Hi, the regional health service is tendering for its wheelchair loan stores. They want a clip-on power drive that pushes a manual chair from behind, for people who can't manage hills any more. It's 600 a year for four years and price counts heavily in the scoring, so I want factory cost under €1,400.

It has to push a 120 kg user, 150 kg with chair and bags, up a 6° ramp, do at least 6 km/h on the level and go 12 km on a charge. Keep it to 24 V and 560 W rated input. It's used in the rain, over bumps and dips of 20 mm. The rider steers with our existing hand control (M12 plug, A-coded, 8 poles). EN 12184 applies: it must hold on the ramp with the power off, and a helper must be able to roll the chair when the battery is flat. The battery comes out without tools for charging indoors. Nothing may be fitted to the chairs. Their back tubes are 25.4 or 32 mm, 400 to 470 mm apart between centres, and bare from 350 to 450 mm above the floor. There is 550 mm clear between the rear wheels, and 200 mm of free room under the seat ahead of the tubes. An empty chair weighs 20 kg, 60% of it on the rear wheels, and clipping the drive on mustn't lift it. For the stores' vans: 17 kg at most, inside 650 x 550 x 300 mm.

We weld, paint, turn, mill and assemble here. Our regular suppliers do sheet metal, forgings, castings of every kind, tube bending, composites, upholstery, 3D printing, plastics and rubber moulding, extrusions, springs, gears and electronics.

---

### What the ramp and the empty chair ask for

With 14 kg for the drive, 164 kg climbs 6°. At a rolling resistance of 0.015 that takes 164 × 9.81 × (0.1045 + 0.015) = 192 N at the floor.

The tyres must be pressed down hard enough to pass that on. An empty chair has only 20 × 9.81 × 0.6 = 118 N on its rear wheels, so the same pressure would lift it.

The van box is 300 mm on its shortest side, which rules out a 12-inch tyre. I take 200 mm tyres, so 192 N is 9.6 N m a wheel if two share it.

### The main choices

| Question | Option | At the brief's limits | Result |
|---|---|---|---|
| Driven wheels | One | 19 N m on one tyre; steering needs a second drive | Out |
| | Two | 9.6 N m each; a torque difference steers | Chosen |
| Motor | Direct drive | At equal air-gap stress, 60 mm radius × 26 mm stack: about 1.7 kg of active parts, and a 17 N m brake | Out on mass and cost |
| | Geared 17 : 1 | 0.27 kg of active parts, 1 N m brake | Chosen |
| Tyre pressure | One spring stage | 320 N at clamping against 118 N: lifts the chair | Out |
| | Two stages | 106 N at most until someone sits down | Chosen |
| Sliding arms | Round 25 mm tube, clamped | 76 N m of twist needs 6 kN of friction | Out |
| | Rectangular bar | Its flats carry the twist | Chosen |

### Hub motors

Each hub holds a bought 0.75 N m frameless motor. A 12-tooth sun drives stepped planets of 42 and 14 teeth, and these turn a 68-tooth ring: 42/12 × 68/14 = 17.

| | Needed | Available |
|---|---|---|
| Drive torque per wheel | 9.6 N m | 0.75 × 17, less about 14% loss = 11 N m; 25 N m peak |
| Holding torque per wheel on 6° | 8.4 N m | 1 N m brake × 17 = 17 N m |
| Speed | 6 km/h | 3,100 / 17 = 182 rpm = 6.9 km/h |
| Outer wheel bearing (6901) | about 0.4 kN with a bump and side load | about 1.5 kN static |

On even ground the tyres slip near 17 N m, or 170 N a wheel. I size the structure for that thrust.

### Pressing the tyres down

Two posts, 160 mm apart and leaning 7°, give 60 mm of stroke. Over the first 30 mm only a light spring in each post works: 2 × 0.955 N/mm × 25.5 to 55.5 mm = 49 to 106 N. The helper pushes down until the pistons land on the main springs, then shuts the clamps. The main springs are held captive with 212 N between them. The rider's weight adds about 4 mm. The springs then press the tyres down with 350 N, besides the drive's own weight.

The 30 × 26 mm stainless inner tubes bend most at the yoke: 170 N × 0.324 m + 175 N × 0.092 m = 71 N m, or 62 MPa.

### Carrying the thrust to the back tubes

The thrust acts at the floor and the clamps grip about 400 mm higher. Each arm is twisted by 110 N × 0.40 m + 175 N × 0.046 m = 52 N m, and by 76 N m when the tyre slips. At 76 N m, solid 18 × 20 mm bars see 55 MPa of shear, about a third of yield; their welds to the jaws, and fatigue, must still be worked out. Four set screws press a steel gib against each bar to remove shake. A cam lever only holds the width.

The jaws fit 32 mm tube bare and 25.4 mm tube with hard liners. A latch toggle shuts them past dead centre. The crossbar is tipped forward by the 7° that the posts lean back, so the jaws stand upright. With 4° more, upright tubes would tip the drive back by as much, and it would take 190 mm under the seat instead of 168.

The head can swivel 10° each way. The tyres touch the floor 68 mm ahead of its axis, so it would not trail when driving. A pin 35 mm from the axis locks it. If both tyres slip in opposite directions, the steering torque is 170 N × 0.432 m = 73 N m, which puts 2.1 kN on that pin.

### Stopping, and rolling with a flat battery

The brakes are spring-applied. A lever on the rear wall pulls both off through cables and needs no power. It also opens a switch, so the motors cannot drive with the brakes released. That switch, the rear stop button and the rider's stop lie in series in the supply of the brakes and gate drivers.

### Battery and leads

Fourteen 21700 cells, seven in series and two in parallel, give 25.2 V and 252 Wh. Both wheels at rated torque and full speed give 420 W. At 75% efficiency that is 560 W, or 22 A, against a 30 A limit. One board drives both motors.

Each motor's phase, Hall and brake leads leave through the axle's 12 mm bore, round the release cable. Their contacts are clicked into the plugs afterwards, because they pass the seal and bearing bare. The battery leads hang in a loop, which sheds water and gives slack to plug them in with the deck lifted.

### How the pieces are made

| Pieces | Material | Process | What it asks of the shape |
|---|---|---|---|
| Chassis, wheel shell, motor cover | A356 | Gravity die casting, machined seats | Draft, stock on faces |
| Bracket, jaws, hand levers | A356 | Investment casting | Bores finished afterwards |
| Sleeves; battery rail | 6061-T6; 6063-T6 | Extrusion, milled | Constant section |
| Arms, sleeve plugs, guide tubes | 6061-T6 | Sawn stock | Plain bar and tube |
| Yoke, crossbar | 6061-T6 | Milling | Open pockets |
| Outer; inner posts | 6061-T6; 304 | Turned; ground tube | Turned ends on the outer ones |
| Axle, rotor shaft, pinions | 42CrMo4 | Turned; toothed pieces hobbed | Room for the hob |
| Planet wheels | Sintered steel | Pressed, hardened | Straight through |
| Body shells, fenders | PC-ABS | Injection moulding | 2.5 mm walls, draft |
| Battery case | PC-ABS V0 | Injection moulding | Opens at one end |
| Tyres | Natural rubber | Moulding | Shallow tread |

The cost aim decides the chassis. Its envelope is a 6 kg block, of which milling would leave about 1.3 kg, so it is cast. It also decides the fender: one fender and one shroud serve both sides, so each mould makes 1,200 a year.

Motors, brakes, bearings, seals, cells, connectors, switches and screws are bought.

### Building it and getting back in

1. The hubs are built on the bench. Their axles go into the chassis and are clamped on their flats.
2. The deck goes on with the rail, dock and release lever.
3. The posts are pressed in through the deck and filled. The belly shell follows, then the yoke is shrunk on.
4. The welded head goes on the steerer, and the battery slides in last.

For service the belly comes off with eight screws. With the release lever and its block unscrewed from it, the deck then lifts up the posts to reach the board. The yoke stays on for good.

### Against the brief

| Target | Verdict |
|---|---|
| 150 kg up 6° | Torque met, 11 against 9.6 N m; wet grip, and the motors' heat in the closed hubs, to be tested |
| 6 km/h | Met by calculation, 6.9 |
| 12 km | To be tested; estimate 190 of 240 usable Wh |
| 24 V, 560 W | 24 V met; 560 W not shown, as the 75% is an estimate: to be measured, and the controller's steady limit set to 560 W |
| Hand control | Plug fits, M12 A-coded, 8 poles; its pin layout, stop contact and key are to be asked of the buyer |
| Tubes 400 to 470 apart, 25.4 or 32 mm | Missed above about 445: the arms reach 365 to 524, but the outer jaw then can't open beside the chair's wheel |
| Bare tube 350 to 450 high | Met, jaws at about 370 to 433 |
| Nothing fitted to the chair | Met by the drive, which only clamps bare tube; the buyer must say how the hand control is held |
| 550 between wheels | Fits at 544, but with only 3 mm a side; sway under side load to be tested. Unlocked, the head lets a hub cap reach the chair's wheel at about 2°, so the bumpers must stop it before that |
| 200 under the seat | Met, about 168 on upright tubes, or 190 on tubes that lean back 4° |
| Empty chair not lifted | Met, 106 against 118 N, if the clamps are shut just as the pistons land; pushed further down, the drive lifts the chair by as much |
| Bumps of 20 mm | Stroke met under both wheels, 26 mm left; whether 340 N of grip pushes the chair's own wheels over is to be worked out; to be tested under one, since the wheels share a rigid chassis and the other tyre lifts |
| Dips of 20 mm | Likely missed under full thrust; to be tested, also under one wheel, where the rigid chassis holds that tyre up however freely the guides run |
| Rain | To be tested; hubs sealed, body drained |
| EN 12184, holding and freewheel | To be tested; 17 against 8.4 N m |
| EN 12184, the rest | Not shown; stability, braking, strength and EMC to be worked out and tested |
| Battery out without tools | Only with the drive off the chair |
| 17 kg | About 14 by estimate; to be weighed |
| 650 × 550 × 300 | Met, about 572 × 475 × 268 |
| 600 a year | The processes suit it; our hours for about three drives a working day are to be worked out |
| €1,400 | Not costed, which must be done from quotes before the bid; served by small geared motors, one board, shared moulds and the cast chassis |

The trade-offs, and what must change:

- **Clamping.** Shut over 4 mm too early, the clamps leave the main springs idle, and the tyres may slide on the ramp. A catch must hold the fork at 30 mm of stroke until the clamps are shut, and then stay disengaged by itself, or it would keep the tyres off the floor in a dip.
- **Dips.** Friction in the post guides may reach 200 N under full thrust, by estimate. That is more than the light springs give, so a tyre may hang in a dip, where it can't brake. The guides must run freer, perhaps on rollers in wider posts: friction has to stay well under 2 × 0.955 × 35.5 = 68 N, all that the springs give 20 mm down from where the pistons land. Even then the tyres are pressed by little more than the drive's weight, so braking in a dip on the ramp is to be tested. For a bump or dip under one wheel, the chassis must also be free to roll against the head by 20 in 432 mm, or 2.7°. The axis of that roll must lie near the axles' height: up at the head, it would swing the hub caps about 15 mm sideways, and they have 3.
- **Jaw room.** Even at 30° open, the outer jaw reaches 52 mm outside the tube's centre. With 550 mm between the chair's wheels, tubes more than about 445 mm apart need a wheel taken off first. The outer jaw must open within (550 − 470) / 2 = 40 mm; its hinge has to be worked out anew.
- **Battery.** It slides out forwards and needs about 310 mm ahead of the tubes, so the drive must come off the chair first. It can also be charged in place. The rail must open to the rear instead, between the posts; its dock then lies low and needs sealing.
- **Freewheel lever.** A seated rider can't reach it. The controller can hold the brakes off on the battery's reserve, if the buyer's hand control has a key for it; without one, the lever needs a pull within the rider's reach.
- **Standing.** Off the chair, the drive doesn't stand up by itself, and 14 kg can fall on a foot. It needs a folding prop, for which the van box leaves 32 mm.
- **Pitch.** On tubes that lean back 4°, the drive tips back by as much, which adds about 5% to the arms' twist.

None of these changes, nor the bumpers' earlier stop, is in the model that follows. The release waits for all of them, for the sums, tests and answers that the table leaves open, and for tests of the catch, guides and prop, as people could be hurt.

design.py (build123d, millimetres) builds the pieces and their assembly, and ends with product, the parts list, where each made piece names the folder of its shop programs. Its other words: bodies: what moves as one, the first standing still; joins: how the copies of a body hold; joints: a tree, each at 0 in the pose drawn; stops: copies that meet at the end of a range; loops: pins that close a linkage; couples: gears, screws, belts and cables; followers: pushed along until they touch; rolls: how it runs on the floor; springs: their two ends; cables: drawn only; order: each copy with the way it comes from, and how far; show: about six seconds of the product at work; stands: false if it is held, hung or bolted down; along: threaded on before the wire is fixed; part_of: the larger machine; carries: the load of its use; yearly: how many are made in a year; spec: the ratings, loads, sizes and flows of such a product; drives: what moves each axis; tools: tool points with their payload. Part 1 of 4:

FILE: design.py
"""Clip-on rear drive for a manual wheelchair: two geared hub motors, a sprung fork, a slide-in battery, two toggle clamps."""
import math
from functools import cache

from build123d import *


# ---- Layout
AXLE_Z, TRACK = 100, 432
POST_X, POST_Y, POST_LEAN = 80, 64.5, 7  # the posts' plane passes the axle's height POST_Y behind it
RAIL_AT, RAIL_SLOPE = (0, -67, 83), 20
FENDER_TIP = 4  # the fenders sit higher at the back
WALL, DRAFT = 2.5, 1  # mouldings

# ---- Wheel; z runs outward along the axle from the middle of the tyre
TYRE_R, TYRE_HALF, SHOULDER_R, TREAD_DEPTH, TREAD_BLOCKS = 100, 22, 92, 1.5, 10
SEAT_R, SEAT_HALF, RIM_R, RIM_FACE = 75, 20, 78, 23
CAP_R, CAP_WALL, CAP_TOP = 72, 2, 56
CAP_LINE_R, CAP_LINE_END, CAP_LINE_HALF = 22, 58, 54  # three fine grooves bow from the cap's shoulder toward its middle: least and greatest radius, half angle
COVER_FACE, COVER_RING, COVER_SCREW_R, COVER_SCREW_TURN, COVER_SCREW_SEAT = -75, -24.5, 66, 5, -26
MOUTH_R, MOUTH_END = 71.5, -15.5  # the cover's register in the shell
WEB_IN, WEB_OUT, CAP_SCREW_R = 28.5, 32, 54  # the shell's web, which carries the cap

# ---- Hub motor, from the axle outward
AXLE_D, AXLE_BORE, AXLE_FLATS, AXLE_END, FLATS_END = 20, 12, 17, -126, -85
NOTCH_W, NOTCH_DEPTH = 6.2, 1.2  # across the upper flat, for the set screw that keeps the axle in
BUNDLE_R, LEADS = 3.9, [(-52, 2.4), (0, 2.4), (52, 2.4), (170, 3), (250, 2.4)]  # in the axle, angle and diameter: three phases, Hall sensors, brake
SHEATH_D, WIRE_D, SHEATH_SEAT, RELEASE_CUP, BRAKE_GAP = 3, 1, 24, (9, 18), 0.15  # the brake's release cable lies on the axis; the armature's cup: radius, top
WHEEL_FLOAT, ROTOR_FLOAT = 0.3, 0.1  # end play, so that no stack of tolerances pinches the bearings
SEAL = (20, 30, 5)  # bore, outside, width
INNER_BEARING, ROTOR_BEARING, OUTER_BEARING = (20, 42, 12, 27), (8, 16, 5, 10.6), (12, 24, 6, 15.8)  # 6004, 688, 6901: bore, outside, width, inner ring
SEAL_AT, INNER_BEARING_AT, RING_PLAY = -84, -77.5, 0.1
INNER_SEAT, OUTER_SEAT = INNER_BEARING[1] - 0.02, OUTER_BEARING[1] - 0.01  # the turning outer rings sit in N7 seats
FLANGE_AT, FLANGE_R, FLANGE_SCREW_R, SPIGOT_R = -64.5, 23, 17, 11
CAN_FLOOR, CAN_FLOOR_T, CAN_R, CAN_BORE_R, CAN_JOINT, TIE_R = -58.5, 4, 43.5, 35.5, -13.5, 39.5
BRAKE_D, BRAKE_L, BRAKE_SCREW_R, BRAKE_AT, DISC_T = 56, 29, 24, -17, 1.5
MOTOR_BACK, MOTOR_ROOM = BRAKE_AT + DISC_T, -9.5
STATOR_R, STATOR_BORE_R, STACK, STACK_AT, MAGNET_BORE_R, SLOTS, POLES = 35, 25.5, 10, -2, 20, 18, 20
LEAD_R, PHASE_ANGLES, HALL_ANGLE = 30, (-20, 0, 20), 190
PLATE_AT, PLATE_JOINT, PLATE_FACE = 14, 16, 20
SHAFT_END, KEY_AT, KEY_FLOOR = -28, -22, 2.8
MODULE, SUN_TEETH, PLANET_TEETH, PINION_TEETH, RING_TEETH, SHIFT, BACKLASH = 1, 12, 42, 14, 68, 0.3, 0.06
ORBIT = MODULE * (SUN_TEETH + PLANET_TEETH) / 2
RATIO = PLANET_TEETH / SUN_TEETH * RING_TEETH / PINION_TEETH  # 17
SUN_AT, SUN_END = 20.5, 28
PLANET_AT, PLANET_WIDTH, PLANET_LENGTH, PLANET_BORE, PIN_D = 21.1, 5.9, 15.8, 8, 6
PIN_PRESS = 0.03  # the planets' needles, of one gauge, stay tight in the gear plate when it is hot
RING_AT, RING_END, RING_R, RING_SCREW_R, RING_SCREW_SEAT = 28, 37.5, 43.5, 39.5, 42.5
CARRIER_AT, CARRIER_FACE, CARRIER_R, PILLAR_D, CARRIER_SCREW_SEAT, OUTER_BEARING_AT = 38, 43, 32.5, 9, 39.2, 44
PLANET_ANGLES, PILLAR_ANGLES, BRAKE_ANGLES = (0, 120, 240), (60, 180, 300), (90, 210, 330)

# ---- Fender, on the wheel's axis
ARCH_R, ARCH_EDGE_R, ARCH_IN, ARCH_OUT, ARCH_FOOT = 118, 106, -34, 32, 4
SHROUD_BACK, SHROUD_T = -82, 3
FENDER_TOP_SCREW, FENDER_SCREWS = 33, [(14, -33), (-14, -33)]

# ---- Body
BODY_HALF, BODY_FRONT, FRONT_R = 110, -83, 45
BODY_REAR, REAR_R = 114, 28
BELLY_Z, BELLY_IN, CHINE_Z, APRON_Z, APRON_HALF, SEAM_Z = 39, 12, 52, 55, 62, 86
APRON_BACK = -30  # behind the apron the trough's floor runs on under the seam, and sheds rain at the front
NECK_END, NECK_HALF, NECK_RISE, NECK_DROP = 134, 53, 62, 46
LEDGE = [(-86, 98), (-6, 126), (118, 143)]  # y, z
DOME_R, DOME_AT = 234, (0, 69, -67)
COLLAR_Z, COLLAR_R, COLLAR_HOLE = 160, 24.5, 40.4  # where the posts leave the body
CHIMNEYS = [(84, -46, 92), (-84, -46, 92), (36, 88, 112), (-36, 88, 112)]  # where the shells' bosses meet
BELLY_SCREWS = [(78, 0), (-78, 0), (30, 58), (-30, 58)]
DRAIN_D, DRAINS = 4, [(55, -55), (-55, -55), (55, 88), (-55, 88)]  # rain that gets in at the posts and the seam runs out
PANEL_X, PANEL_Z, STOP_TRAVEL = 14, 70, 2.5  # stop button and hand-control socket
SOCKET_PINS, SOCKET_TAIL = (2.75, 7), 19  # M12, A-coded, 8 poles, IEC 61076-2-101: circle's radius and count

# ---- Freewheel lever, on the rear wall; z runs out of the wall
# Folded down, its cam draws both brakes' cables by 2.5 and rests on a flat, past its high point: 290 N on the rod, 40 N at the lever's tip.
RELEASE_Z, RELEASE_REST, RELEASE_LIFT, RELEASE_BACK, RELEASE_L, RELEASE_OPEN = 98, 5, 2.5, 7, 42, 90
RELEASE_WASHER, RELEASE_BLOCK, RELEASE_SCREW_X, RELEASE_TRAVEL = (4.3, 14, 0.5), (48, 18, 36.5), 19, 3
RELEASE_BAR, RELEASE_BAR_AT, RELEASE_WIRE_X = (28, 20, 5), -27.5, 10
RELEASE_SPRING_D, RELEASE_SPRING_WIRE, RELEASE_SPACER_L = 11, 1, 10  # the spacer, screwed on the rod inside the spring, ends its travel
RELEASE_SPRING_AT, RELEASE_SPRING_L = RELEASE_BAR_AT + RELEASE_BAR[2], RELEASE_SPACER_L + RELEASE_TRAVEL
RELEASE_WINDOW = (29, RELEASE_SPRING_AT + RELEASE_SPRING_L, -31)  # width, rear, front
SWITCH_SIZE, SWITCH_FOOT, SWITCH_PITCH, SWITCH_TABS, SWITCH_TAB_L = (19.8, 10.2, 6.4), 2.9, 9.5, (-8, 0.8, 8), 6.4  # the interlock, a subminiature microswitch
SWITCH_PLUNGER_X, SWITCH_FREE, SWITCH_TRAVEL, SWITCH_PRESSED = -2.5, 8.9, 1, 0.8

# ---- Chassis and controller
FLOOR_Z, FLOOR_T, CAST_DRAFT = 53, 5, 1.5
TOWER_X, TOWER_T, TOWER_HALF, TOWER_Z, CLAMP_SCREW_Y = (96.5, 124.5), 13, 22, 108, 16
TOWER_END = TOWER_X[1] + TOWER_T / 2
SOCKET_Y, SOCKET_Z = 63, 104
FLOOR_DRAIN_D, FLOOR_DRAINS = 6, [(s * x, y) for s in (1, -1) for x, y in ((18, -50), (18, 34), (110.5, 0))]  # no water stands between the ribs
CLAMP_T, CLAMP_L, CLAMP_EAR = 10, 41, (12, 18, 30)
BOARD_AT, BOARD_SIZE, BOARD_T, BOARD_SCREW = (0, -9, 62), (116, 92), 1.6, (53, 41)
PAD_AT, PAD_SIZE = (33, -4), (16, 56, 1.5)
PLUGS = {"phase": (49.5, -4), "hall": (37, 40), "brake": (51, 27), "battery": (0, 39), "control": (-19, 40), "stop": (17, 40), "wake": (-26, 21)}  # on the board; a motor's three are mirrored for the left one
PHASE_PITCH, BATTERY_PITCH, STOP_PITCH = 10, 7.2, 3.96  # Mini-Fit Sr., XT60, JST VH

# ---- Battery; y runs up the rail from the case's low end
CASE_HALF, CASE_TOP, CASE_STEP, CASE_CHAMFER, CASE_L, LID_L = 43.3, 101, 28.3, 7.5, 161, 5
KEEL_HALF, KEEL_BOTTOM, SKID_HALF, SKID_INNER, SKID_Z, CASE_DRAFT = 30, 1.5, 35, (28, 26.4), (-0.3, 3), 0.5
SKID_TAPER, SKID_TIP, LID_CHAMFER = 8, (32, 1.2, 2.4), 1.6  # they lead the battery into the rail
SIDE_PANEL, GRIP_PATCH = (40, 145, 43, 88), (12, 30, 46, 84)  # y0, y1, z0, z1
NOSE, NOSE_HALF, NOSE_CHAMFER, SCOOP_Y, SCOOP_R = -21, 35, 2, 128, 400
CAP_SCREWS = [(29, 90), (-29, 90), (22, 10), (-22, 10)]  # x, z
TAB_Z, TAB_T, TAB_HALF, CATCH_TRAVEL, CATCH_T, BOLT_HALF = 25, 4, 22, 4, 4.5, 7
CATCH_SPRING_D, CATCH_SPRING_WIRE, CATCH_SPRING_L, CATCH_SPRING_Y = 5, 0.5, 18, -7.6
CELL_D, CELL_L, CELL_PITCH, CELL_COLUMNS, CELL_Y, CELL_Z = 21.2, 70.4, 22.4, 7, 15, 43.5  # 21700 cells, 7 in series, 2 in parallel
CELL_BORE, CELL_RING = 21.5, (11.5, 20.6, 0.3)  # the holders' bores; the insulating ring on a cell's rim: bore, outside, thickness
HOLDER_X, HOLDER_T, LINK_T, BMS_Z, BMS_SIZE, BMS_Y, BMS_TAB = 35, 8, 0.3, 81, (53.6, 116), 78, (36, 16)
BMS_TAPS = [(17, -52), (-22, -50), (22, -29), (-22, -7), (22, 15), (-22, 33), (22, 50), (-17, 52)]  # from the pack's minus to its plus
BMS_OUT, BMS_CHARGE, BMS_BUTTON, BMS_PROBE = [(-5, 52), (5, 52)], (14, 52), (4, -33), (-6, -40.6)
BMS_WAKE = (12, -33)
PLUG_SIZE, PLUG_Z, BLADE_X, JACK_Z = (24, 9), 11, 5, 90
BLADES = (-BLADE_X, BLADE_X)  # plus and minus, in the battery's socket and the dock's plug alike; the wake line lies between them
POWER_AT, POWER_TRAVEL = (25, 88), 1.5  # the on/off button in the lid
RAIL_HALF, RAIL_T, RAIL_UNDER, RAIL_TOP, RAIL_NOSE = 39.5, 4, -4.5, 26.5, -21
RAIL_END, RAIL_RIB, RIB_FROM, CATCH_SLOT, CATCH_SLOT_Y = 186, (32, 3.4, 6.4), 4, (21, 6), -2.5  # the ribs hold the battery's skids down
DOCK_Y, DOCK_HALF, DOCK_TOP, DOCK_EAR, WIRE_WAY_Y, WIRE_WAY_D, BUSH_HOLE = 168, 17, 22, 3, 178, 11, 13
RAIL_SCREWS, DOCK_SCREWS = [(22, 34), (-22, 34)], [(24, 176), (-24, 176)]

# ---- Posts; z runs up them from the axle's height
OUTER_D, INNER_D, TUBE_WALL, OUTER_TOP, RING_D, RING_H = 38, 30, 2, 182, 39.5, 4
POST_FOOT, INNER_FOOT, INNER_TOP, STROKE = -34, 100, 310, 60
POST_SEAT, POST_SEAT_L, RING_SEAT = 37.6, 44, 34.3  # turned on the drawn tube
POST_PRESS = 0.06  # the outer posts are pressed into the chassis, and the yoke is shrunk onto the inner ones at 160 C
BUSH_L, PISTON_L, PISTON_SPIGOT, PISTON_BORE, PISTON_PIN_AT, BUFFER_D, REBOUND_T = 30, 12, 11, 13.5, 106, 20, 3
GUIDE_D, GUIDE_BORE, STOP_TUBE_D, RUBBER_GRIP, STOP_WASHER = 9, 6.6, 12, 0.25, (6.4, 25, 1.5)
BARB, BARB_AT, BARB_GROOVE, BARB_RELIEF = 0.3, OUTER_TOP - BUSH_L + 3, 2.5, 0.5  # the post ring snaps into a groove
# The fork has two stages. Over the first 30 only the light springs work, with 106 N at most, which doesn't lift an empty chair and lets the wheels follow a dip.
# There the pistons land on the main springs, which lie captive under their seats with 212 N, and the clamps are shut. The rider adds some 4 mm: 350 N in all.
CLAMPED_STROKE, SPRING_SEAT = 30, (GUIDE_D + 0.4, 33.5, 6)  # bore, outside, thickness
SPRING_D, SPRING_WIRE, SPRING_COILS, SPRING_FREE = 30, 3, 13, 119
LIGHT_D, LIGHT_WIRE, LIGHT_COILS, LIGHT_FREE = 24, 2, 16, 220
GUIDE_TOP, STOP_TUBE_TOP = INNER_FOOT - PISTON_L - CLAMPED_STROKE, INNER_FOOT + PISTON_SPIGOT + REBOUND_T
SPRING_TOP, LIGHT_FOOT = GUIDE_TOP - SPRING_SEAT[2], STOP_TUBE_TOP + STOP_WASHER[2]
SPRING_L, LIGHT_L = SPRING_TOP - POST_FOOT, INNER_TOP - LIGHT_FOOT
BUFFER_L = SPRING_L - STROKE + CLAMPED_STROKE

# ---- Yoke and bracket
YOKE_FOOT, YOKE_UNDER, YOKE_TOP, YOKE_SWEEP = 260, 282, 316, 4.8
STEERER_Y, STEERER_D, STEERER_BORE, HEAD_R, HEAD_L, SWIVEL = 16, 30, 24, 23, 53.5, 10
STEERER_FLANGE, STEERER_ROOF, YOKE_POCKET_DEPTH = (35, 2.5), 332, 28
HEAD_BUSH = (34, 16, 42, 2)  # outside, length, flange, flange's thickness
HEAD_FOOT = YOKE_TOP + HEAD_BUSH[3]
STEERER_TOP = HEAD_FOOT + HEAD_L + HEAD_BUSH[3] + 0.2
HEAD_CAP_T, HEAD_SCREW_R = 3, 10.5
GUSSET_T, WEB_FRONT, BRACKET_BACK, BUMPER_AT = 7, -29.5, -36, (31, -12)
NECK_BACK, NECK_R = -30.8, 5  # the neck is solid between the gussets, and is rounded over the yoke's edge
LOCK_AT, BOSS_D, BOSS_L, KNOB_D, KNOB_L = (-19.5, 32), 22, 23.5, 27, 14
# Half a turn of the knob cranks a pin down into the yoke, 35 from the steerer's axis: 1.4 kN at rated steering torque, and a quarter of a degree of play.
PIN_AT, PIN_BODY, PIN_TIP, PIN_FLAT, PIN_BARREL = (30, -17.5), 12, 8, 4.3, (18, 43)
LOCK_D, LOCK_DISC, LOCK_THROW, CRANK_D, CRANK_L, BOSS_FLANGE, BOSS_SPIGOT = 14, 5, 3, 4, 3.3, 2, 5
STEM_D, STEM_FLAT, KNOB_DEPTH, KNOB_SCREW_AT, DIMPLE_D, BALL_D, BALL_OUT = 8, 3.4, 10, 5.5, 2.2, 2.5, 0.8
BOSS_END, DISC_AT, SLOT_AT = HEAD_R + BOSS_L - BOSS_FLANGE, PIN_AT[0] + PIN_FLAT + 0.1, LOCK_AT[1] - LOCK_THROW
PIN_FOOT, PIN_TOP = -1.3 - 2 * LOCK_THROW, SLOT_AT + CRANK_D / 2 + 2.5
PIN_BORE_L, KNOB_AT = PIN_TOP + 2 * LOCK_THROW + 0.3, HEAD_R + BOSS_L + 0.3
BAR_AT, BAR_TIP = (0, -71, -14), POST_LEAN  # the crossbar's middle, from the foot of the head tube; its tip sets the jaws upright

# ---- Crossbar; x runs along an arm from its screw
BAR_HALF, BAR_SCREW_X, ARM_RISE, BAR_WALL, BAR_EDGE_R = 48, 20, 6.5, 3, 2
BAR_PLAY = 0.3  # over and under the sleeves: more than the extrusion strays
SLEEVE, SLEEVE_WALL, SLEEVE_R, SLEEVE_FROM, SLEEVE_TO = 25.4, 2.5, 2, -17, 133
ARM, ARM_DEPTH, ARM_FROM, ARM_TO, ARM_TRAVEL = 20, 18, 86, 220, 80
ARM_Y, PLUG_END, ARM_PIN_AT, ARM_PIN = (ARM_DEPTH - ARM) / 2, ARM_FROM - ARM_TRAVEL, 92, (4, 20)  # the arm lies on the sleeve's front wall
# Four screws with lock nuts set a steel gib against the arm's back until it slides without shake. They and the front wall take the twist, 2 kN a screw
# at a brake stop; the cam only holds the width.
GIB_FROM, GIB_T, GIB_H, SPINE_BACK, GIB_SCREW_X, GIB_SCREW_Z = ARM_PIN_AT + ARM_PIN[0] / 2, 2, 19.8, 20.5, (99, 127), 7
KEEPER_AT = sum(GIB_SCREW_X) / 2
CAM_AT, CAM_R, CAM_THROW, CAM_PAST, CAM_L, CAM_H, CAM_OPEN = 126, 4.3, 0.8, 0.2, 64, 20, 125.5
CAM_REST, CAM_LUG = CAM_R + CAM_THROW + 0.5, (9, 6.2, 9.6)  # from the cam's pin to the sleeve's face; the lug in its fork: length, width, height
CAM_PAD, CAM_PAD_HOLE, CAM_PAD_Z = (5.5, 3.8), 6, 6.7  # each cheek squeezes a pad by 0.6 onto the arm

# ---- Clamp; the origin is the middle of the chair's tube. The jaws' grooves take a tube of 32, and with their liners one of 25.4
TUBE_D, GROOVE_R, LINER_LIP, LINER_SCREW_Z, LINER_SCREW_SEAT = 25.4, 16, 2.5, 17, 13  # the hard liners wrap 157 degrees each, to bear the drive's pitch fore and aft
JAW_H, JAW_EDGE_H, JAW_HALF, JAW_LIP, FIXED_BACK, OUTER_BACK = 59, 42, 17, 7, -26, 24
FORK_GAP, FORK_DEPTH = 6.6, 7
ARM_FACE = (-23.4, -4)  # where the arm's end seats
HINGE, HINGE_R, LUG_H = (4, 28), 5.5, 22
PIVOT, CRANK, HOOK, LEVER_L, LEVER_H, LEVER_R, LEVER_OPEN = (-15, -32), 18, (20, -28), 90, 16, 6.3, 150
CROSS_PIN = (PIVOT[0] - CRANK, PIVOT[1])  # 2 past the line from hook to pivot, so the bail's pull keeps the lever shut
CROSS_PIN_D, CROSS_PIN_L, CROSS_PIN_FLATS, NUT_SEAT = 8, 44, 6, 10
CLIP_GROOVE, CLIP_T, CLIP_AT = 6, 0.7, LEVER_H / 2 + 0.15  # DIN 6799 6
BAIL_D, BAIL_SPAN, BAIL_BEND, BAIL_TAIL, BAIL_THREAD = 5, 30, 7.5, 16, 33
BAIL_REACH = math.dist(HOOK, CROSS_PIN)
BAIL_ANGLE = math.degrees(math.atan2(HOOK[1] - CROSS_PIN[1], HOOK[0] - CROSS_PIN[0]))
EYE_Y, EYE_SCREW_Z, EYE_Z, EYE_T = -3, 21, 35, 2  # the cable eye under the left clamp

# ---- Standard parts
PITCH = {2: 0.4, 3: 0.5, 4: 0.7, 5: 0.8, 6: 1}
TIGHT = 0.02  # dowel pins are pressed into holes reamed so much under size
CAP_HEAD = {2: 3.8, 3: 5.5, 4: 7, 5: 8.5, 6: 10}
HEX_KEY = {2: 1.5, 3: 2.5, 4: 3, 5: 4, 6: 5}

# ---- Places
SIDES = (1, -1)  # right, left
WHEELS = [Location(Plane((s * TRACK / 2, 0, AXLE_Z), (0, s, 0), (s, 0, 0))) for s in SIDES]
FENDERS = [wheel * Rot(0, 0, s * FENDER_TIP) for wheel, s in zip(WHEELS, SIDES)]
PLANETS = [wheel * Rot(0, 0, a) * Pos(ORBIT, 0, 0) * Rot(0, 0, k * 360 / PLANET_TEETH) for wheel in WHEELS for k, a in enumerate(PLANET_ANGLES)]
STATORS = [wheel * Rot(0, 0, HALL_ANGLE - 180) * Location((0, 0, STACK_AT + STACK), (0, 180, 0)) for wheel in WHEELS]
BRAKES = [wheel * Location((0, 0, BRAKE_AT), (0, 180, 0)) for wheel in WHEELS]
CLAMPS = [Rot(0, 0, 90 - 90 * s) * Pos(TOWER_END, 0, AXLE_Z + AXLE_FLATS / 2) for s in SIDES]
RAIL = Location(RAIL_AT, (RAIL_SLOPE, 0, 0))
FORK = Location((0, POST_Y, AXLE_Z), (-POST_LEAN, 0, 0))
POSTS = [FORK * Pos(s * POST_X, 0, 0) for s in SIDES]
STEERER = FORK * Pos(0, STEERER_Y, 0)
HEAD = STEERER * Pos(0, 0, HEAD_FOOT)
LOCK_ON_HEAD = Location((0, *LOCK_AT), (0, 90, 0))
LOCK = HEAD * LOCK_ON_HEAD
LOCK_PIN = HEAD * Pos(*PIN_AT, 0)
BAR_ON_HEAD = Location(BAR_AT, (BAR_TIP, 0, 0))
BAR = HEAD * BAR_ON_HEAD
ARMS = [BAR * Rot(0, 0, 90 - 90 * s) * Location((BAR_SCREW_X, 0, 0), (0, -ARM_RISE, 0)) for s in SIDES]
SLEEVES = [arm * Rot(90 - 90 * s, 0, 0) for arm, s in zip(ARMS, SIDES)]
CAM_ON_SLEEVE = Pos(CAM_AT, -SLEEVE / 2 - CAM_REST, 0)
CAMS = [sleeve * CAM_ON_SLEEVE for sleeve in SLEEVES]
TUBE_AT = (BAR_SCREW_X + ARM_TO * math.cos(math.radians(ARM_RISE)) - ARM_FACE[0], ARM_Y - ARM_FACE[1], ARM_TO * math.sin(math.radians(ARM_RISE)))
JAWS = [BAR * Location((s * TUBE_AT[0], *TUBE_AT[1:]), (0, 90 - 90 * s, 0)) for s in SIDES]
BAILS = [jaw * Location((*CROSS_PIN, 0), (0, 0, BAIL_ANGLE)) for jaw in JAWS]
PANEL = Location((0, BODY_REAR, SEAM_Z), (-DRAFT, 0, 0)) * Location((0, 0, PANEL_Z - SEAM_Z), (-90, 0, 0))
RELEASE = Location((0, BODY_REAR, SEAM_Z), (DRAFT, 0, 0)) * Location((0, 0, RELEASE_Z - SEAM_Z), (-90, 0, 0))
RELEASE_CAM = RELEASE * Location(Plane((0, 0, RELEASE_WASHER[2] + RELEASE_REST), (0, 1, 0), (-1, 0, 0)))
CELLS = [(CELL_Y + k * CELL_PITCH, CELL_Z + row * CELL_PITCH) for k in range(CELL_COLUMNS) for row in (0, 1)]
FLIP = Rot(0, 180, 0)
BASE = (Align.CENTER, Align.CENTER, Align.MIN)


# ---- Sketches and holes that many pieces use
def outline(points, plane=Plane.XY):
    """A polygon; a third number rounds that corner, or chamfers it if it is negative."""
    with BuildSketch(plane) as sketch:
        Polygon(*[p[:2] for p in points], align=None)
        for x, y, size in (p for p in points if len(p) == 3):
            corner = sketch.vertices().sort_by_distance((x, y, 0))[0]
            fillet(corner, size) if size > 0 else chamfer(corner, -size)
    return sketch.sketch


def both(half):
    """A symmetric outline from its right half."""
    return half + [(-p[0], *p[1:]) for p in reversed(half) if p[0]]


def section(points):
    """Half a section, radius and height, to revolve about z."""
    return outline(points, Plane.XZ)


def around(radius, angles, z=0):
    return [Rot(0, 0, a) * Pos(radius, 0, z) for a in angles]


def evenly(count, first=0):
    return [first + k * 360 / count for k in range(count)]


def polar(radius, degrees):
    return radius * math.cos(math.radians(degrees)), radius * math.sin(math.radians(degrees))


def tan(degrees):
    return math.tan(math.radians(degrees))


def gear(teeth, shift, thinner, tip, root, z=0):
    """Involute teeth of 20 degrees, the first one on +x."""
    pitch = MODULE * teeth / 2
    base = pitch * math.cos(math.radians(20))
    roll = lambda r: math.tan(math.acos(base / r)) - math.acos(base / r)
    half = lambda r: math.degrees((MODULE * (math.pi / 2 + 2 * shift * tan(20)) - thinner) / (2 * pitch) + roll(pitch) - roll(max(r, base)))
    low = base if base > root + 0.4 else root
    edges = []
    for a in evenly(teeth):
        up, down = ([polar(r, a + s * half(r)) for r in (low, (low + tip) / 2, tip)] for s in (-1, 1))
        foot, heel, toe = polar(root, a - half(low)), polar(root, a + half(low)), polar(root, a + 360 / teeth - half(low))
        edges += [Edge.make_three_point_arc(*up), Edge.make_line(up[2], down[2]), Edge.make_three_point_arc(*down[::-1]), Edge.make_line(heel, toe)]
        if low > root:
            edges += [Edge.make_line(foot, up[0]), Edge.make_line(down[0], heel)]
    return Pos(0, 0, z) * Face(Wire(edges))


class Bored(BasePartObject):
    """A hole from the current place downward, given as radii and depths."""

    def __init__(self, steps):
        points = [(0, 0), *((r, -depth) for r, depth in steps)]
        super().__init__(Solid.revolve(section(points).face(), 360, Axis.Z), mode=Mode.SUBTRACT)


class Drilled(Bored):
    def __init__(self, d, depth):
        super().__init__([(d / 2, 0), (d / 2, depth), (0, depth + 0.3 * d)])


class Tapped(Bored):
    """Drilled some pitches past the thread."""

    def __init__(self, d, depth, spare=3):
        core, deep = d - PITCH[d], depth + spare * PITCH[d]
        super().__init__([(d / 2, 0), (d / 2, depth), (core / 2, depth), (core / 2, deep), (0, deep + 0.3 * core)])


class Counterbored(Bored):
    def __init__(self, d, depth, head, sunk):
        super().__init__([(head / 2, 0), (head / 2, sunk), (d / 2, sunk), (d / 2, depth), (0, depth)])


class Countersunk(Bored):
    """For an ISO 10642 screw whose head lies sunk below the face."""

    def __init__(self, d, depth, sunk=0):
        head, hole = 1.12 * d, 0.55 * d
        super().__init__([(head, 0), *[(head, sunk)] * bool(sunk), (hole, sunk + head - hole), (hole, depth), (0, depth)])


# ---- Wheel
CROWN_R = (TYRE_HALF ** 2 + (TYRE_R - SHOULDER_R) ** 2) / (2 * (TYRE_R - SHOULDER_R))
TREAD = [(-9, 9, [(-12, 3.5), (0, -1.5), (12, -1)]), (7.5, 10, [(-11, -3.5), (0, -1), (11, 5)]), (-5, 27, [(-3.5, -3), (0, -0.6), (2.5, 3)])]  # degrees along, degrees across, the groove's arc


def make_tyre():
    with BuildPart() as tyre:
        with BuildSketch(Plane.XZ):
            with BuildLine():
                bead = [(SHOULDER_R, TYRE_HALF), (RIM_R + 1.5, TYRE_HALF), (RIM_R + 0.2, SEAT_HALF), (SEAT_R, SEAT_HALF)]
                Polyline(*bead, *[(r, -z) for r, z in reversed(bead)])
                Spline([(TYRE_R - CROWN_R + math.sqrt(CROWN_R ** 2 - z * z), z) for z in (k * TYRE_HALF / 3 for k in range(-3, 4))])
            make_face()
        revolve(axis=Axis.Z)
        for along, across, arc in TREAD:
            floor = Rot(0, 0, along) * Location((TYRE_R - CROWN_R, 0, 0), (0, -across, 0)) * Pos(CROWN_R - TREAD_DEPTH, 0, 0) * Location(Plane.YZ)
            with BuildSketch(*[Rot(0, 0, a) * row * floor for a in evenly(TREAD_BLOCKS, 17.5) for row in (Location(), Rot(0, 0, 1) * Rot(180, 0, 0))]):
                SlotArc(Edge.make_three_point_arc(*arc), 1.8)
            extrude(amount=3 * TREAD_DEPTH, mode=Mode.SUBTRACT)
    return tyre.part


SHELL_OUTSIDE = [(69.5, RIM_FACE), (64.5, WEB_OUT), (48.5, WEB_OUT), (47.5, 46.5, 2), (17, 49), (16, 52.5, 1.5), (0, 52.5)]  # under the cap
SHELL_INSIDE = [(62, WEB_IN, 2), (66.5, 19.5), (69.5, 19, 2), (70.5, MOUTH_END)]


def shell_bosses(foot):
    """The six bosses that take the cover's screws."""
    with BuildPart() as bosses:
        with BuildSketch(Plane.XY.offset(foot)):
            with PolarLocations(COVER_SCREW_R + 2, 6, COVER_SCREW_TURN):
                SlotCenterToCenter(4, 8)
        extrude(amount=WEB_IN - foot + 2, taper=-DRAFT)
        revolve(section([(0, foot), (SEAT_R - 1, foot), (SEAT_R - 1, RIM_FACE - 1), (68, RIM_FACE - 1), (64, WEB_IN + 1), (0, WEB_IN + 1)]), Axis.Z, mode=Mode.INTERSECT)
    return bosses.part


def make_wheel_shell():
    seat, floor = OUTER_SEAT / 2, OUTER_BEARING_AT + OUTER_BEARING[2]
    with BuildPart() as shell:
        revolve(section([(MOUTH_R, -SEAT_HALF, -0.5), (SEAT_R, -SEAT_HALF, -1), (SEAT_R, SEAT_HALF), (RIM_R, SEAT_HALF), (RIM_R, RIM_FACE, -0.8), *SHELL_OUTSIDE,
                         (0, floor + 0.5), (10, floor + 0.5), (10, floor), (seat, floor), (seat, OUTER_BEARING_AT, -0.4), (34, OUTER_BEARING_AT), (34, RING_END),
                         (RING_R, RING_END), (RING_R, WEB_IN, -0.5), *SHELL_INSIDE, (MOUTH_R, MOUTH_END)]), Axis.Z)
        add(shell_bosses(MOUTH_END))
        with Locations(*[p * FLIP for p in around(COVER_SCREW_R, evenly(6, COVER_SCREW_TURN), MOUTH_END)]):
            Tapped(4, 12)
        with Locations(*around(RING_SCREW_R, evenly(6), RING_SCREW_SEAT + 6)):
            Counterbored(4.5, 12, 7.5, 6)
        with Locations(*around(CAP_SCREW_R, evenly(3, 35), WEB_OUT)):
            Drilled(3.2, WEB_OUT - WEB_IN)
    return shell.part


COVER_OUTSIDE = [(25, SEAL_AT, 1), (25.5, COVER_FACE), (52, COVER_FACE, 6), (68.5, -27), (70, COVER_RING)]
COVER_INSIDE = [(66.5, MOUTH_END - 0.3), (64.5, -27), (49.5, COVER_FACE + 3.5, 3), (26, COVER_FACE + 3.5)]


def cover_ribs(top):
    """Six screw bosses and six ribs inside the cover."""
    with BuildPart() as ribs:
        with BuildSketch(Plane.XY.offset(top)):
            with PolarLocations(COVER_SCREW_R - 0.8, 6, COVER_SCREW_TURN):
                Circle(5.2)
        extrude(amount=-35, taper=-DRAFT)
        with BuildSketch(Plane.XY.offset(INNER_BEARING_AT + INNER_BEARING[2] - 1.5)):
            with PolarLocations(38, 6, COVER_SCREW_TURN):
                Rectangle(29, 3)
        extrude(amount=-6, taper=-3)
        revolve(section([(0, top), (70.5, top), (70.5, -22), (67, -27), (51, COVER_FACE + 2), (0, COVER_FACE + 2)]), Axis.Z, mode=Mode.INTERSECT)
    return ribs.part


def cover_pockets(more=0):
    """The cast pockets in which the screws' heads lie."""
    with BuildPart() as pockets:
        with Locations(*[p * FLIP for p in around(COVER_SCREW_R, evenly(6, COVER_SCREW_TURN), COVER_SCREW_SEAT + more)]):
            Cone(3.75 + more, 4.4 + more, 25, align=BASE)
    return pockets.part


def make_motor_cover():
    seat, seal, spigot, end = INNER_SEAT / 2, SEAL[1] / 2, MOUTH_R - 0.03, MOUTH_END - 0.3
    mouth = INNER_BEARING_AT + INNER_BEARING[2]
    with BuildPart() as cover:
        revolve(section([(seal, SEAL_AT, -0.5), *COVER_OUTSIDE, (RIM_R, COVER_RING, 2), (RIM_R, -SEAT_HALF), (spigot, -SEAT_HALF),
                         (spigot, -19), (MOUTH_R - 1.2, -19), (MOUTH_R - 1.2, -17), (spigot, -17), (spigot, end, -0.4),  # groove for a 1.5 O-ring
                         *COVER_INSIDE, (25, mouth), (seat, mouth, -0.5), (seat, INNER_BEARING_AT), (seal, INNER_BEARING_AT)]), Axis.Z)
        add(cover_ribs(end) - Pos(0, 0, -18) * (Cylinder(RIM_R, 2, mode=Mode.PRIVATE) - Cylinder(MOUTH_R - 1.2, 2, mode=Mode.PRIVATE)))
        add(cover_pockets(), mode=Mode.SUBTRACT)
        with Locations(*around(COVER_SCREW_R, evenly(6, COVER_SCREW_TURN), end)):
            Drilled(4.5, end - COVER_SCREW_SEAT)
    return cover.part


def cap_section(inset, foot):
    with BuildSketch(Plane.XZ) as sketch:
        with BuildLine():
            Polyline((0, CAP_TOP - inset), (0, foot), (CAP_R - 1.12 * inset + (RIM_FACE - foot) / 2, foot), (61.5 - 0.8 * inset, 43.5 - 0.75 * inset), (48 - 0.3 * inset, 50.5 - inset))
            TangentArc((0, CAP_TOP - inset), (48 - 0.3 * inset, 50.5 - inset), tangent=(1, 0))
        make_face()
        fillet(sketch.vertices().sort_by_distance((61.5, 43.5, 0))[0], 5 - inset)
    return sketch.sketch


def make_hub_cap():
    with BuildPart() as grooves:
        with BuildSketch(Plane.XY.offset(WEB_OUT)):
            for a in evenly(3, 30):
                SlotArc(Edge.make_three_point_arc(polar(CAP_LINE_END, a - CAP_LINE_HALF), polar(CAP_LINE_R, a), polar(CAP_LINE_END, a + CAP_LINE_HALF)), 0.8)
        extrude(amount=CAP_TOP)
        revolve(cap_section(0.3, RIM_FACE), Axis.Z, mode=Mode.SUBTRACT)
    with BuildPart() as bosses:
        with BuildSketch(Plane.XY.offset(WEB_OUT)):
            with PolarLocations(CAP_SCREW_R, 3, 35):
                Circle(3.1)
        extrude(amount=20, taper=-DRAFT)
        revolve(cap_section(CAP_WALL / 2, RIM_FACE), Axis.Z, mode=Mode.INTERSECT)
    with BuildPart() as cap:
        revolve(cap_section(0, RIM_FACE + 0.3), Axis.Z)
        revolve(cap_section(CAP_WALL, RIM_FACE), Axis.Z, mode=Mode.SUBTRACT)
        add(bosses.part)
        add(grooves.part, mode=Mode.SUBTRACT)
        with Locations(*around(CAP_SCREW_R, evenly(3, 35), WEB_OUT)):
            Cone(1.2, 1.08, 12, align=BASE, mode=Mode.SUBTRACT)
    return cap.part


# ---- Hub motor
def make_axle():
    r, shoulder = AXLE_D / 2, INNER_BEARING_AT + INNER_BEARING[2]
    with BuildPart() as axle:
        revolve(section([(AXLE_BORE / 2, AXLE_END, -1), (r - 0.03, AXLE_END, -2), (r - 0.03, FLATS_END), (r, FLATS_END + 0.5), (r, shoulder), (13, shoulder), (13, FLANGE_AT),
                         (FLANGE_R, FLANGE_AT, -0.5), (FLANGE_R, CAN_FLOOR), (SPIGOT_R - 0.02, CAN_FLOOR), (SPIGOT_R - 0.02, CAN_FLOOR + 3, -0.5), (AXLE_BORE / 2, CAN_FLOOR + 3, -3)]), Axis.Z)
        with Locations(*[(0, s * (AXLE_FLATS / 2 + 2), AXLE_END) for s in SIDES]):
            Box(AXLE_D, 4, FLATS_END - AXLE_END, align=BASE, mode=Mode.SUBTRACT)  # the flats take the motor's torque
        with Locations((0, AXLE_FLATS / 2, TOWER_X[0] - TRACK / 2)):
            Box(AXLE_D, 2 * NOTCH_DEPTH, NOTCH_W, mode=Mode.SUBTRACT)
        with Locations(*around(FLANGE_SCREW_R, evenly(4, 45), CAN_FLOOR)):
            Tapped(5, CAN_FLOOR - FLANGE_AT)
    return axle.part


def make_lead_grommet():
    """The axle's bore squeezes it onto the leads: it seals the hub and takes their pull."""
    r = AXLE_BORE / 2 + 0.3
    with BuildPart() as grommet:
        revolve(section([(0, -2), (7.5, -2), (7.4, 0), (r, 0), (r - 0.1, 9, -0.4), (0, 9)]), Axis.Z)
        for angle, d in LEADS:
            with Locations(*around(BUNDLE_R, [angle])):
                Cylinder(d / 2, 20, mode=Mode.SUBTRACT)
        Cylinder(SHEATH_D / 2, 20, mode=Mode.SUBTRACT)
    return grommet.part


def make_brake_housing():
    inside = CAN_FLOOR + CAN_FLOOR_T
    with BuildPart() as housing:
        revolve(section([(SPIGOT_R, CAN_FLOOR, -0.4), (38, CAN_FLOOR, -1), (38, CAN_JOINT - 14), (CAN_R, CAN_JOINT - 14, -0.5), (CAN_R, CAN_JOINT),
                         (CAN_BORE_R, CAN_JOINT, -0.4), (CAN_BORE_R, inside), (SPIGOT_R, inside, -0.5)]), Axis.Z)
        with Locations(*around(FLANGE_SCREW_R, evenly(4, 45), inside)):
            Drilled(5.5, CAN_FLOOR_T)
        with Locations(*around(TIE_R, PILLAR_ANGLES, CAN_JOINT)):
            Tapped(4, 9)
    return housing.part


def make_motor_housing():
    seat, floor = ROTOR_BEARING[1] / 2, MOTOR_ROOM - ROTOR_BEARING[2] - ROTOR_FLOAT
    with BuildPart() as housing:
        revolve(section([(6.5, MOTOR_BACK), (CAN_BORE_R - 0.02, MOTOR_BACK, -0.4), (CAN_BORE_R - 0.02, CAN_JOINT), (CAN_R, CAN_JOINT), (CAN_R, PLATE_JOINT, -0.5),
                         (STATOR_R + 0.02, PLATE_JOINT, -0.4), (STATOR_R + 0.02, STACK_AT), (STATOR_R - 1, STACK_AT), (STATOR_R - 1, MOTOR_ROOM),
                         (seat, MOTOR_ROOM, -0.3), (seat, floor), (6.5, floor)]), Axis.Z)
        with Locations(*around(TIE_R, PILLAR_ANGLES, PLATE_JOINT)):
            Drilled(4.3, PLATE_JOINT - CAN_JOINT)
        with Locations(*around(BRAKE_SCREW_R, BRAKE_ANGLES, MOTOR_ROOM)):
            Tapped(3, MOTOR_ROOM - MOTOR_BACK)
        with Locations(*around(LEAD_R, PHASE_ANGLES, MOTOR_ROOM)):
            Drilled(5, MOTOR_ROOM - MOTOR_BACK)
        with Locations(*around(LEAD_R, [HALL_ANGLE], MOTOR_ROOM)):
            Drilled(7.5, MOTOR_ROOM - MOTOR_BACK)
    return housing.part


def make_gear_plate():
    seat, floor = ROTOR_BEARING[1] / 2, PLATE_AT + ROTOR_BEARING[2] + ROTOR_FLOAT
    with BuildPart() as plate:
        revolve(section([(seat, PLATE_AT, -0.3), (STATOR_R - 0.01, PLATE_AT, -0.4), (STATOR_R - 0.01, PLATE_JOINT), (CAN_R, PLATE_JOINT), (CAN_R, PLATE_FACE, -0.3),
                         (6.5, PLATE_FACE), (6.5, floor), (seat, floor)]), Axis.Z)
        with Locations(*around(ORBIT, PLANET_ANGLES, PLATE_FACE)):
            Drilled(PIN_D - PIN_PRESS, PLATE_FACE - PLATE_AT)
        with Locations(*around(ORBIT, PILLAR_ANGLES, PLATE_FACE)):
            Tapped(4, PLATE_FACE - PLATE_AT)
        with Locations(*around(TIE_R, PILLAR_ANGLES, PLATE_FACE)):
            Drilled(4.3, PLATE_FACE - PLATE_JOINT)
    return plate.part

SUN_TIP = MODULE * (SUN_TEETH / 2 + 1 + SHIFT)
SHAFT_SECTION = [(0, SHAFT_END), (3.99, SHAFT_END, -0.5), (3.99, MOTOR_BACK - 0.5), (4, MOTOR_BACK), (4, PLATE_AT + ROTOR_BEARING[2]), (5, PLATE_AT + ROTOR_BEARING[2]), (5, SUN_AT), (SUN_TIP, SUN_AT), (SUN_TIP, SUN_END), (0, SUN_END)]


def make_rotor_shaft():
    with BuildPart() as shaft:
        revolve(section([p for p in SHAFT_SECTION if p[1] <= SUN_AT and p[0] < SUN_TIP] + [(0, SUN_AT)]), Axis.Z)
        extrude(gear(SUN_TEETH, SHIFT, BACKLASH, SUN_TIP, SUN_TIP - 2.25 * MODULE, SUN_AT), SUN_END - SUN_AT, dir=(0, 0, 1))
        with BuildSketch(Plane.XZ.offset(-KEY_FLOOR)):
            with Locations((0, KEY_AT)):
                SlotOverall(8, 2, rotation=90)  # DIN 6885 key 2 x 2 x 8
        extrude(amount=-2, mode=Mode.SUBTRACT)
    return shaft.part


def make_rotor_hub():
    r, low, high = MAGNET_BORE_R - 0.02, STACK_AT - 2, STACK_AT + STACK + 2
    with BuildPart() as hub:
        revolve(section([(3.98, MOTOR_ROOM, -0.3), (5.3, MOTOR_ROOM), (5.3, MOTOR_ROOM + 1), (7, low - 1.5), (22, low - 1.5), (22, low), (r, low), (r, high, -0.5),
                         (7, high), (5.3, PLATE_AT - 1), (5.3, PLATE_AT), (3.98, PLATE_AT, -0.3)]), Axis.Z)
    return hub.part


PINION_TIP = MODULE * (PINION_TEETH / 2 + 1 + SHIFT)
PLANET_HOLES = (14, 7, 6)  # circle's radius, count, diameter


def planet_gears():
    """The wheel's teeth, and its splined bore, which times it on the pinion."""
    tip = MODULE * (PLANET_TEETH / 2 + 1 - SHIFT)
    return Rot(0, 0, 180 / PLANET_TEETH) * gear(PLANET_TEETH, -SHIFT, BACKLASH, tip, tip - 2.25 * MODULE), gear(PINION_TEETH, SHIFT, -0.02, PINION_TIP, PINION_TIP - 1.6 * MODULE)


def make_planet_wheel():
    teeth, spline = planet_gears()
    with BuildPart() as wheel:
        extrude(teeth, PLANET_WIDTH, dir=(0, 0, 1))
        extrude(spline, PLANET_WIDTH, dir=(0, 0, 1), mode=Mode.SUBTRACT)
        with PolarLocations(*PLANET_HOLES[:2]):
            Cylinder(PLANET_HOLES[2] / 2, PLANET_WIDTH, align=BASE, mode=Mode.SUBTRACT)
    return wheel.part


def make_planet_pinion():
    with BuildPart() as pinion:
        extrude(gear(PINION_TEETH, SHIFT, BACKLASH, PINION_TIP - 0.05, PINION_TIP - 2.25 * MODULE), PLANET_LENGTH, dir=(0, 0, 1))
        Cylinder(PLANET_BORE / 2, PLANET_LENGTH, align=BASE, mode=Mode.SUBTRACT)
    return pinion.part


RING_TIP = MODULE * (RING_TEETH / 2 - 0.9 + SHIFT)


def ring_opening():
    return gear(RING_TEETH, SHIFT, -BACKLASH, MODULE * (RING_TEETH / 2 + 1.25 + SHIFT), RING_TIP, RING_AT)


def make_ring_gear():
    with BuildPart() as ring:
        revolve(section([(0, RING_AT), (RING_R - RING_PLAY / 2, RING_AT), (RING_R - RING_PLAY / 2, RING_END, -0.6), (0, RING_END)]), Axis.Z)
        extrude(ring_opening(), RING_END - RING_AT, dir=(0, 0, 1), mode=Mode.SUBTRACT)
        with Locations(*around(RING_SCREW_R, evenly(6), RING_END)):
            Tapped(4, RING_END - RING_AT)
    return ring.part


CARRIER_SECTION = [(0, CARRIER_AT), (CARRIER_R, CARRIER_AT), (CARRIER_R, CARRIER_FACE, -0.3), (7.5, CARRIER_FACE), (7.5, OUTER_BEARING_AT - WHEEL_FLOAT),
                   (OUTER_BEARING[0] / 2, OUTER_BEARING_AT - WHEEL_FLOAT), (OUTER_BEARING[0] / 2, OUTER_BEARING_AT + 5.7, -0.5), (0, OUTER_BEARING_AT + 5.7)]


def make_carrier():
    with BuildPart() as carrier:
        revolve(section(CARRIER_SECTION), Axis.Z)
        with Locations(*around(ORBIT, PILLAR_ANGLES, PLATE_FACE)):
            Cylinder(PILLAR_D / 2, CARRIER_AT - PLATE_FACE, align=BASE)
        with Locations(*around(ORBIT, PILLAR_ANGLES, CARRIER_FACE)):
            Counterbored(4.3, CARRIER_FACE - PLATE_FACE, 7.5, CARRIER_FACE - CARRIER_SCREW_SEAT)
        with Locations(*around(ORBIT, PLANET_ANGLES, CARRIER_FACE)):
            Drilled(PIN_D + 0.02, CARRIER_FACE - CARRIER_AT)
    return carrier.part


def make_brake_disc():
    with BuildPart() as disc:
        with BuildSketch():
            Circle(BRAKE_D / 2)
            Circle(8, mode=Mode.SUBTRACT)
            with PolarLocations(BRAKE_SCREW_R, 3, BRAKE_ANGLES[0]):
                Circle(1.7, mode=Mode.SUBTRACT)
        extrude(amount=DISC_T)
    return disc.part


# ---- Fender
def arch(inset):
    """The fender's skin in section, filled to the axis."""
    return section([(0, ARCH_IN + inset), (ARCH_EDGE_R - 0.45 * inset, ARCH_IN + inset), (ARCH_R - inset, -17 + 0.3 * inset, 30 - inset), (ARCH_R - inset, 16 - 0.3 * inset, 34 - inset),
                    (ARCH_EDGE_R - 1.25 * inset, ARCH_OUT), *[(ARCH_EDGE_R - 1.25 * inset, ARCH_OUT + 5)] * bool(inset), (0, ARCH_OUT + 5 * bool(inset))])


def arch_foot(lift=0):
    """All above the fender's lower edge, which rises toward the outside."""
    return outline([(ARCH_FOOT + lift, -60), (ARCH_FOOT + lift, -20, 60), (ARCH_FOOT + 27 + lift, 60), (200, 60), (200, -60)], Plane.YZ)


def make_fender():
    with BuildPart() as fender:
        revolve(arch(0), Axis.Z)
        revolve(arch(WALL), Axis.Z, mode=Mode.SUBTRACT)
        Cylinder(ARCH_EDGE_R - 9, 100, mode=Mode.SUBTRACT)  # leaves the flange that is welded to the shroud
        extrude(arch_foot(), 130, both=True, mode=Mode.INTERSECT)
    return fender.part


SHROUD_OUTSIDE = [(56.5, SHROUD_BACK, 2), (58.5, -77), (70, -63, 40), (77, -50), (81.5, -47.5, 3), (83, -42), (ARCH_EDGE_R, ARCH_IN - 2.2)]
SHROUD_INSIDE = [(99, ARCH_IN), (98, ARCH_IN - 1.5), (81, -40), (79.3, -45.8), (75.2, -48.2), (68, -61.5, 38), (56.3, -75.8), (55, SHROUD_BACK + SHROUD_T)]


def make_shroud():
    with BuildPart() as shroud:
        revolve(section([(27.5, SHROUD_BACK), *SHROUD_OUTSIDE, (ARCH_EDGE_R, ARCH_IN), *SHROUD_INSIDE, (27.5, SHROUD_BACK + SHROUD_T)]), Axis.Z)
        with BuildSketch(Plane.XY.offset(ARCH_IN)):
            add(outline(both([(120, 120), (120, ARCH_FOOT), (77, ARCH_FOOT, 6), (44, -34)])))
            with Locations((0, -5)):
                Circle(NECK_HALF - 0.5)  # closes the body's neck
        extrude(amount=-60, mode=Mode.INTERSECT)
        for width, height, mode in ((8.6, SHROUD_BACK - FLATS_END, Mode.ADD), (4.5, 6, Mode.SUBTRACT)):
            with BuildSketch(Plane.XY.offset(FLATS_END)):
                with Locations(*FENDER_SCREWS):
                    Circle(width / 2)
                with Locations((0, FENDER_TOP_SCREW)):
                    SlotCenterToCenter(2 * FENDER_TOP_SCREW * tan(FENDER_TIP), width)  # one shroud serves left and right
            extrude(amount=height, taper=-DRAFT, mode=mode)
    return shroud.part


# ---- Body
def plan(inset, z):
    return outline(both([(BODY_HALF - inset, BODY_FRONT + inset, FRONT_R - inset), (BODY_HALF - inset, BODY_REAR - inset, REAR_R - inset)]), Plane.XY.offset(z))


def necks(inset, rise):
    """Both necks, oval about the seam; a room runs out past their ends."""
    r = NECK_HALF - inset
    with BuildPart() as barrel:
        revolve(outline([(76 + inset, 0), (76 + inset, r - 30), (99 + inset / 2, r, 26 - inset), (NECK_END + 2 * inset, r), (NECK_END + 2 * inset, 0)]).moved(Rot(100, 0, 0)), Axis.X)
    oval = scale(barrel.part, (1, 1, (rise - inset) / r), about=(0, 0, 0), mode=Mode.PRIVATE)
    return [Location((0, 0, SEAM_Z), (0, 0, turn)) * oval for turn in (0, 180)]


def under_seam(gap=0):
    """All under the seam, which steps down round the apron at the front."""
    apron = [(APRON_HALF + gap, APRON_Z - gap, 5), (APRON_HALF + 4 + gap, SEAM_Z, 3), (APRON_HALF + 10, SEAM_Z), (APRON_HALF + 10, SEAM_Z + 9)]
    with BuildPart() as under:
        Box(400, 400, SEAM_Z, align=BASE)
        extrude(outline(both(apron), Plane.XZ.offset(-APRON_BACK)), 170, dir=(0, -1, 0), mode=Mode.SUBTRACT)
    return under.part


def upper_form(inset):
    """The upper shell as a solid, or the room that lies inset inside it."""
    foot = APRON_Z - 5 - inset
    with BuildPart() as deck:
        extrude(plan(inset - (SEAM_Z - foot) * tan(DRAFT), foot), 110, taper=DRAFT)
        with BuildSketch(Plane.YZ):
            with BuildLine():
                ledge = ThreePointArc(*[(y, z - 1.05 * inset) for y, z in LEDGE])
                Polyline(ledge @ 1, (LEDGE[2][0], 0), (LEDGE[0][0], 0), ledge @ 0)
            make_face()
        extrude(amount=BODY_HALF + 10, both=True, mode=Mode.INTERSECT)
        fillet(deck.faces().sort_by(Axis.Z)[-1].edges(), 4 - inset)
    with BuildPart() as hump:
        extrude(outline(both([(98 - inset, BODY_FRONT + 3.5 + inset, 56 - inset), (98 - inset, BODY_REAR - 2 - inset, 40 - inset)]), Plane.XY.offset(92)), 80, taper=13)
        with Locations(Location(DOME_AT, (0, 90, 0))):
            Sphere(DOME_R - inset, mode=Mode.INTERSECT)
    with BuildPart() as form:
        add([deck.part, hump.part, *necks(inset, NECK_RISE)])
        with Locations(*[(s * POST_X, POST_Y + (COLLAR_Z - AXLE_Z) * tan(POST_LEAN), COLLAR_Z - 40) for s in SIDES]):
            Cone(COLLAR_R + 3.5 - inset, COLLAR_R - inset, 40 - inset, align=BASE)
        trough = both([(RAIL_HALF + 0.4 + inset, RAIL_UNDER - inset, 1 + inset), (RAIL_HALF + 1.1 + inset, RAIL_TOP - 0.5 - inset), (45.5 + inset, RAIL_TOP - 0.3 - inset), (47.5 + inset, 100)])
        extrude(RAIL * outline(trough, Plane.XZ), 260, both=True, mode=Mode.SUBTRACT)
    return form.part


@cache
def upper_moulding():
    with BuildPart() as bosses:
        with Locations(*CHIMNEYS):
            Cone(3.5, 4, 45, align=BASE)
        add(upper_form(WALL / 2), mode=Mode.INTERSECT)
    with BuildPart() as pins:
        with Locations(*CHIMNEYS):
            Cone(1.65, 1.2, 45, align=BASE)
        add(upper_form(WALL - 0.4), mode=Mode.INTERSECT)
    with BuildPart() as shell:
        add(upper_form(0))
        add([upper_form(WALL), under_seam()], mode=Mode.SUBTRACT)
        add(bosses.part)
        add(pins.part, mode=Mode.SUBTRACT)
        with Locations(*[(s * POST_X, POST_Y + (COLLAR_Z - 1 - AXLE_Z) * tan(POST_LEAN), COLLAR_Z - 1) for s in SIDES]):
            Cylinder(COLLAR_HOLE / 2, 5, mode=Mode.SUBTRACT)
    return shell.part


RELEASE_HOLES = [RELEASE * Pos(x, 0, 0) for x in (-RELEASE_SCREW_X, 0, RELEASE_SCREW_X)]


def make_upper_shell():
    with BuildPart() as shell:
        add(upper_moulding())
        with Locations(*[RAIL * Pos(x, y, RAIL_UNDER) for x, y in RAIL_SCREWS + DOCK_SCREWS]):
            Drilled(4.5, WALL)
        with Locations(RAIL * Pos(0, WIRE_WAY_Y, RAIL_UNDER)):
            Drilled(BUSH_HOLE, WALL)
        with Locations(*[place * Pos(0, 0, 1) for place in RELEASE_HOLES]):
            Drilled(4.5, WALL + 2)
    return shell.part


def lower_form(inset):
    """The lower shell as a solid, or the room that lies inset inside it."""
    lean = lambda z: (SEAM_Z - z) * tan(DRAFT)
    with BuildPart() as form:
        loft([plan(BELLY_IN + 0.45 * inset, BELLY_Z + inset), plan(lean(CHINE_Z) + inset, CHINE_Z + 0.4 * inset), plan(lean(SEAM_Z + 5) + inset, SEAM_Z + 5)], ruled=True)
        add(necks(inset, NECK_DROP))
    return form.part


def lower_wells():
    """The screw wells, open to the underside: place, top and bore."""
    return [(x, y, z, 4.2) for x, y, z in CHIMNEYS] + [(x, y, FLOOR_Z, 5.5) for x, y in BELLY_SCREWS]


@cache
def lower_moulding():
    with BuildPart() as shell:
        add(lower_form(0))
        add(lower_form(WALL), mode=Mode.SUBTRACT)
        add(under_seam(0.3), mode=Mode.INTERSECT)
        for x, y, top, r in lower_wells():
            grow = (top - BELLY_Z) * tan(DRAFT)
            with Locations((x, y, BELLY_Z + 1)):
                Cone(r + grow + 2, r + 2, top - BELLY_Z - 1, align=BASE)
            with Locations((x, y, BELLY_Z - 1)):
                Cone(r + grow, r, top - WALL - BELLY_Z + 1, align=BASE, mode=Mode.SUBTRACT)
            with Locations((x, y, top)):
                Cylinder(r / 2, 2 * WALL + 1, mode=Mode.SUBTRACT)
        with Locations(*CHIMNEYS):  # cups that centre the upper shell's bosses
            Cone(6.2, 6.1, 1.5, align=BASE)
            Cone(3.8, 4.4, 1.5, align=BASE, mode=Mode.SUBTRACT)
    return shell.part


def make_lower_shell():
    with BuildPart() as shell:
        add(lower_moulding())
        with Locations(*[PANEL * Pos(s * PANEL_X, 0, 1) for s in SIDES]):
            Drilled(16.2, WALL + 2)
        with Locations(*[(x, y, BELLY_Z + WALL) for x, y in DRAINS]):
            Drilled(DRAIN_D, WALL)
    return shell.part


# ---- Freewheel lever
RELEASE_FRONT, RELEASE_NOSE = -WALL - RELEASE_BLOCK[2], RELEASE_REST + RELEASE_LIFT
RELEASE_WALL = RELEASE_REST + RELEASE_WASHER[2]  # the shell's face, on which the raised lever lies
RELEASE_OUTLINE = [(RELEASE_NOSE, RELEASE_REST, 3), (RELEASE_NOSE, -RELEASE_BACK, 1), (-7, -RELEASE_BACK, 6), (-20, 0.5, 12), (-28, 0.5, 8), (-RELEASE_L, -8), (-RELEASE_L, -3.5),
                   (-28, RELEASE_WALL, 6), (-18, RELEASE_WALL), (-12, RELEASE_REST)]
ADJUSTERS = [Pos(s * RELEASE_WIRE_X, 0, RELEASE_FRONT) * FLIP for s in SIDES]
SWITCH_ON_BLOCK = Location(Plane((0, RELEASE_BLOCK[1] / 2, RELEASE_BAR_AT - SWITCH_FREE + SWITCH_PRESSED), (-1, 0, 0), (0, 1, 0)))
SWITCH_SCREWS = [SWITCH_ON_BLOCK * Pos(s * SWITCH_PITCH / 2, 0, 0) for s in SIDES]
RELEASE_BAR_Y = 4  # it hangs below the block, where it presses the switch
RELEASE_BAR_HOLES = [(0, 4.2), (RELEASE_WIRE_X, 1.5), (-RELEASE_WIRE_X, 1.5)]  # x, diameter
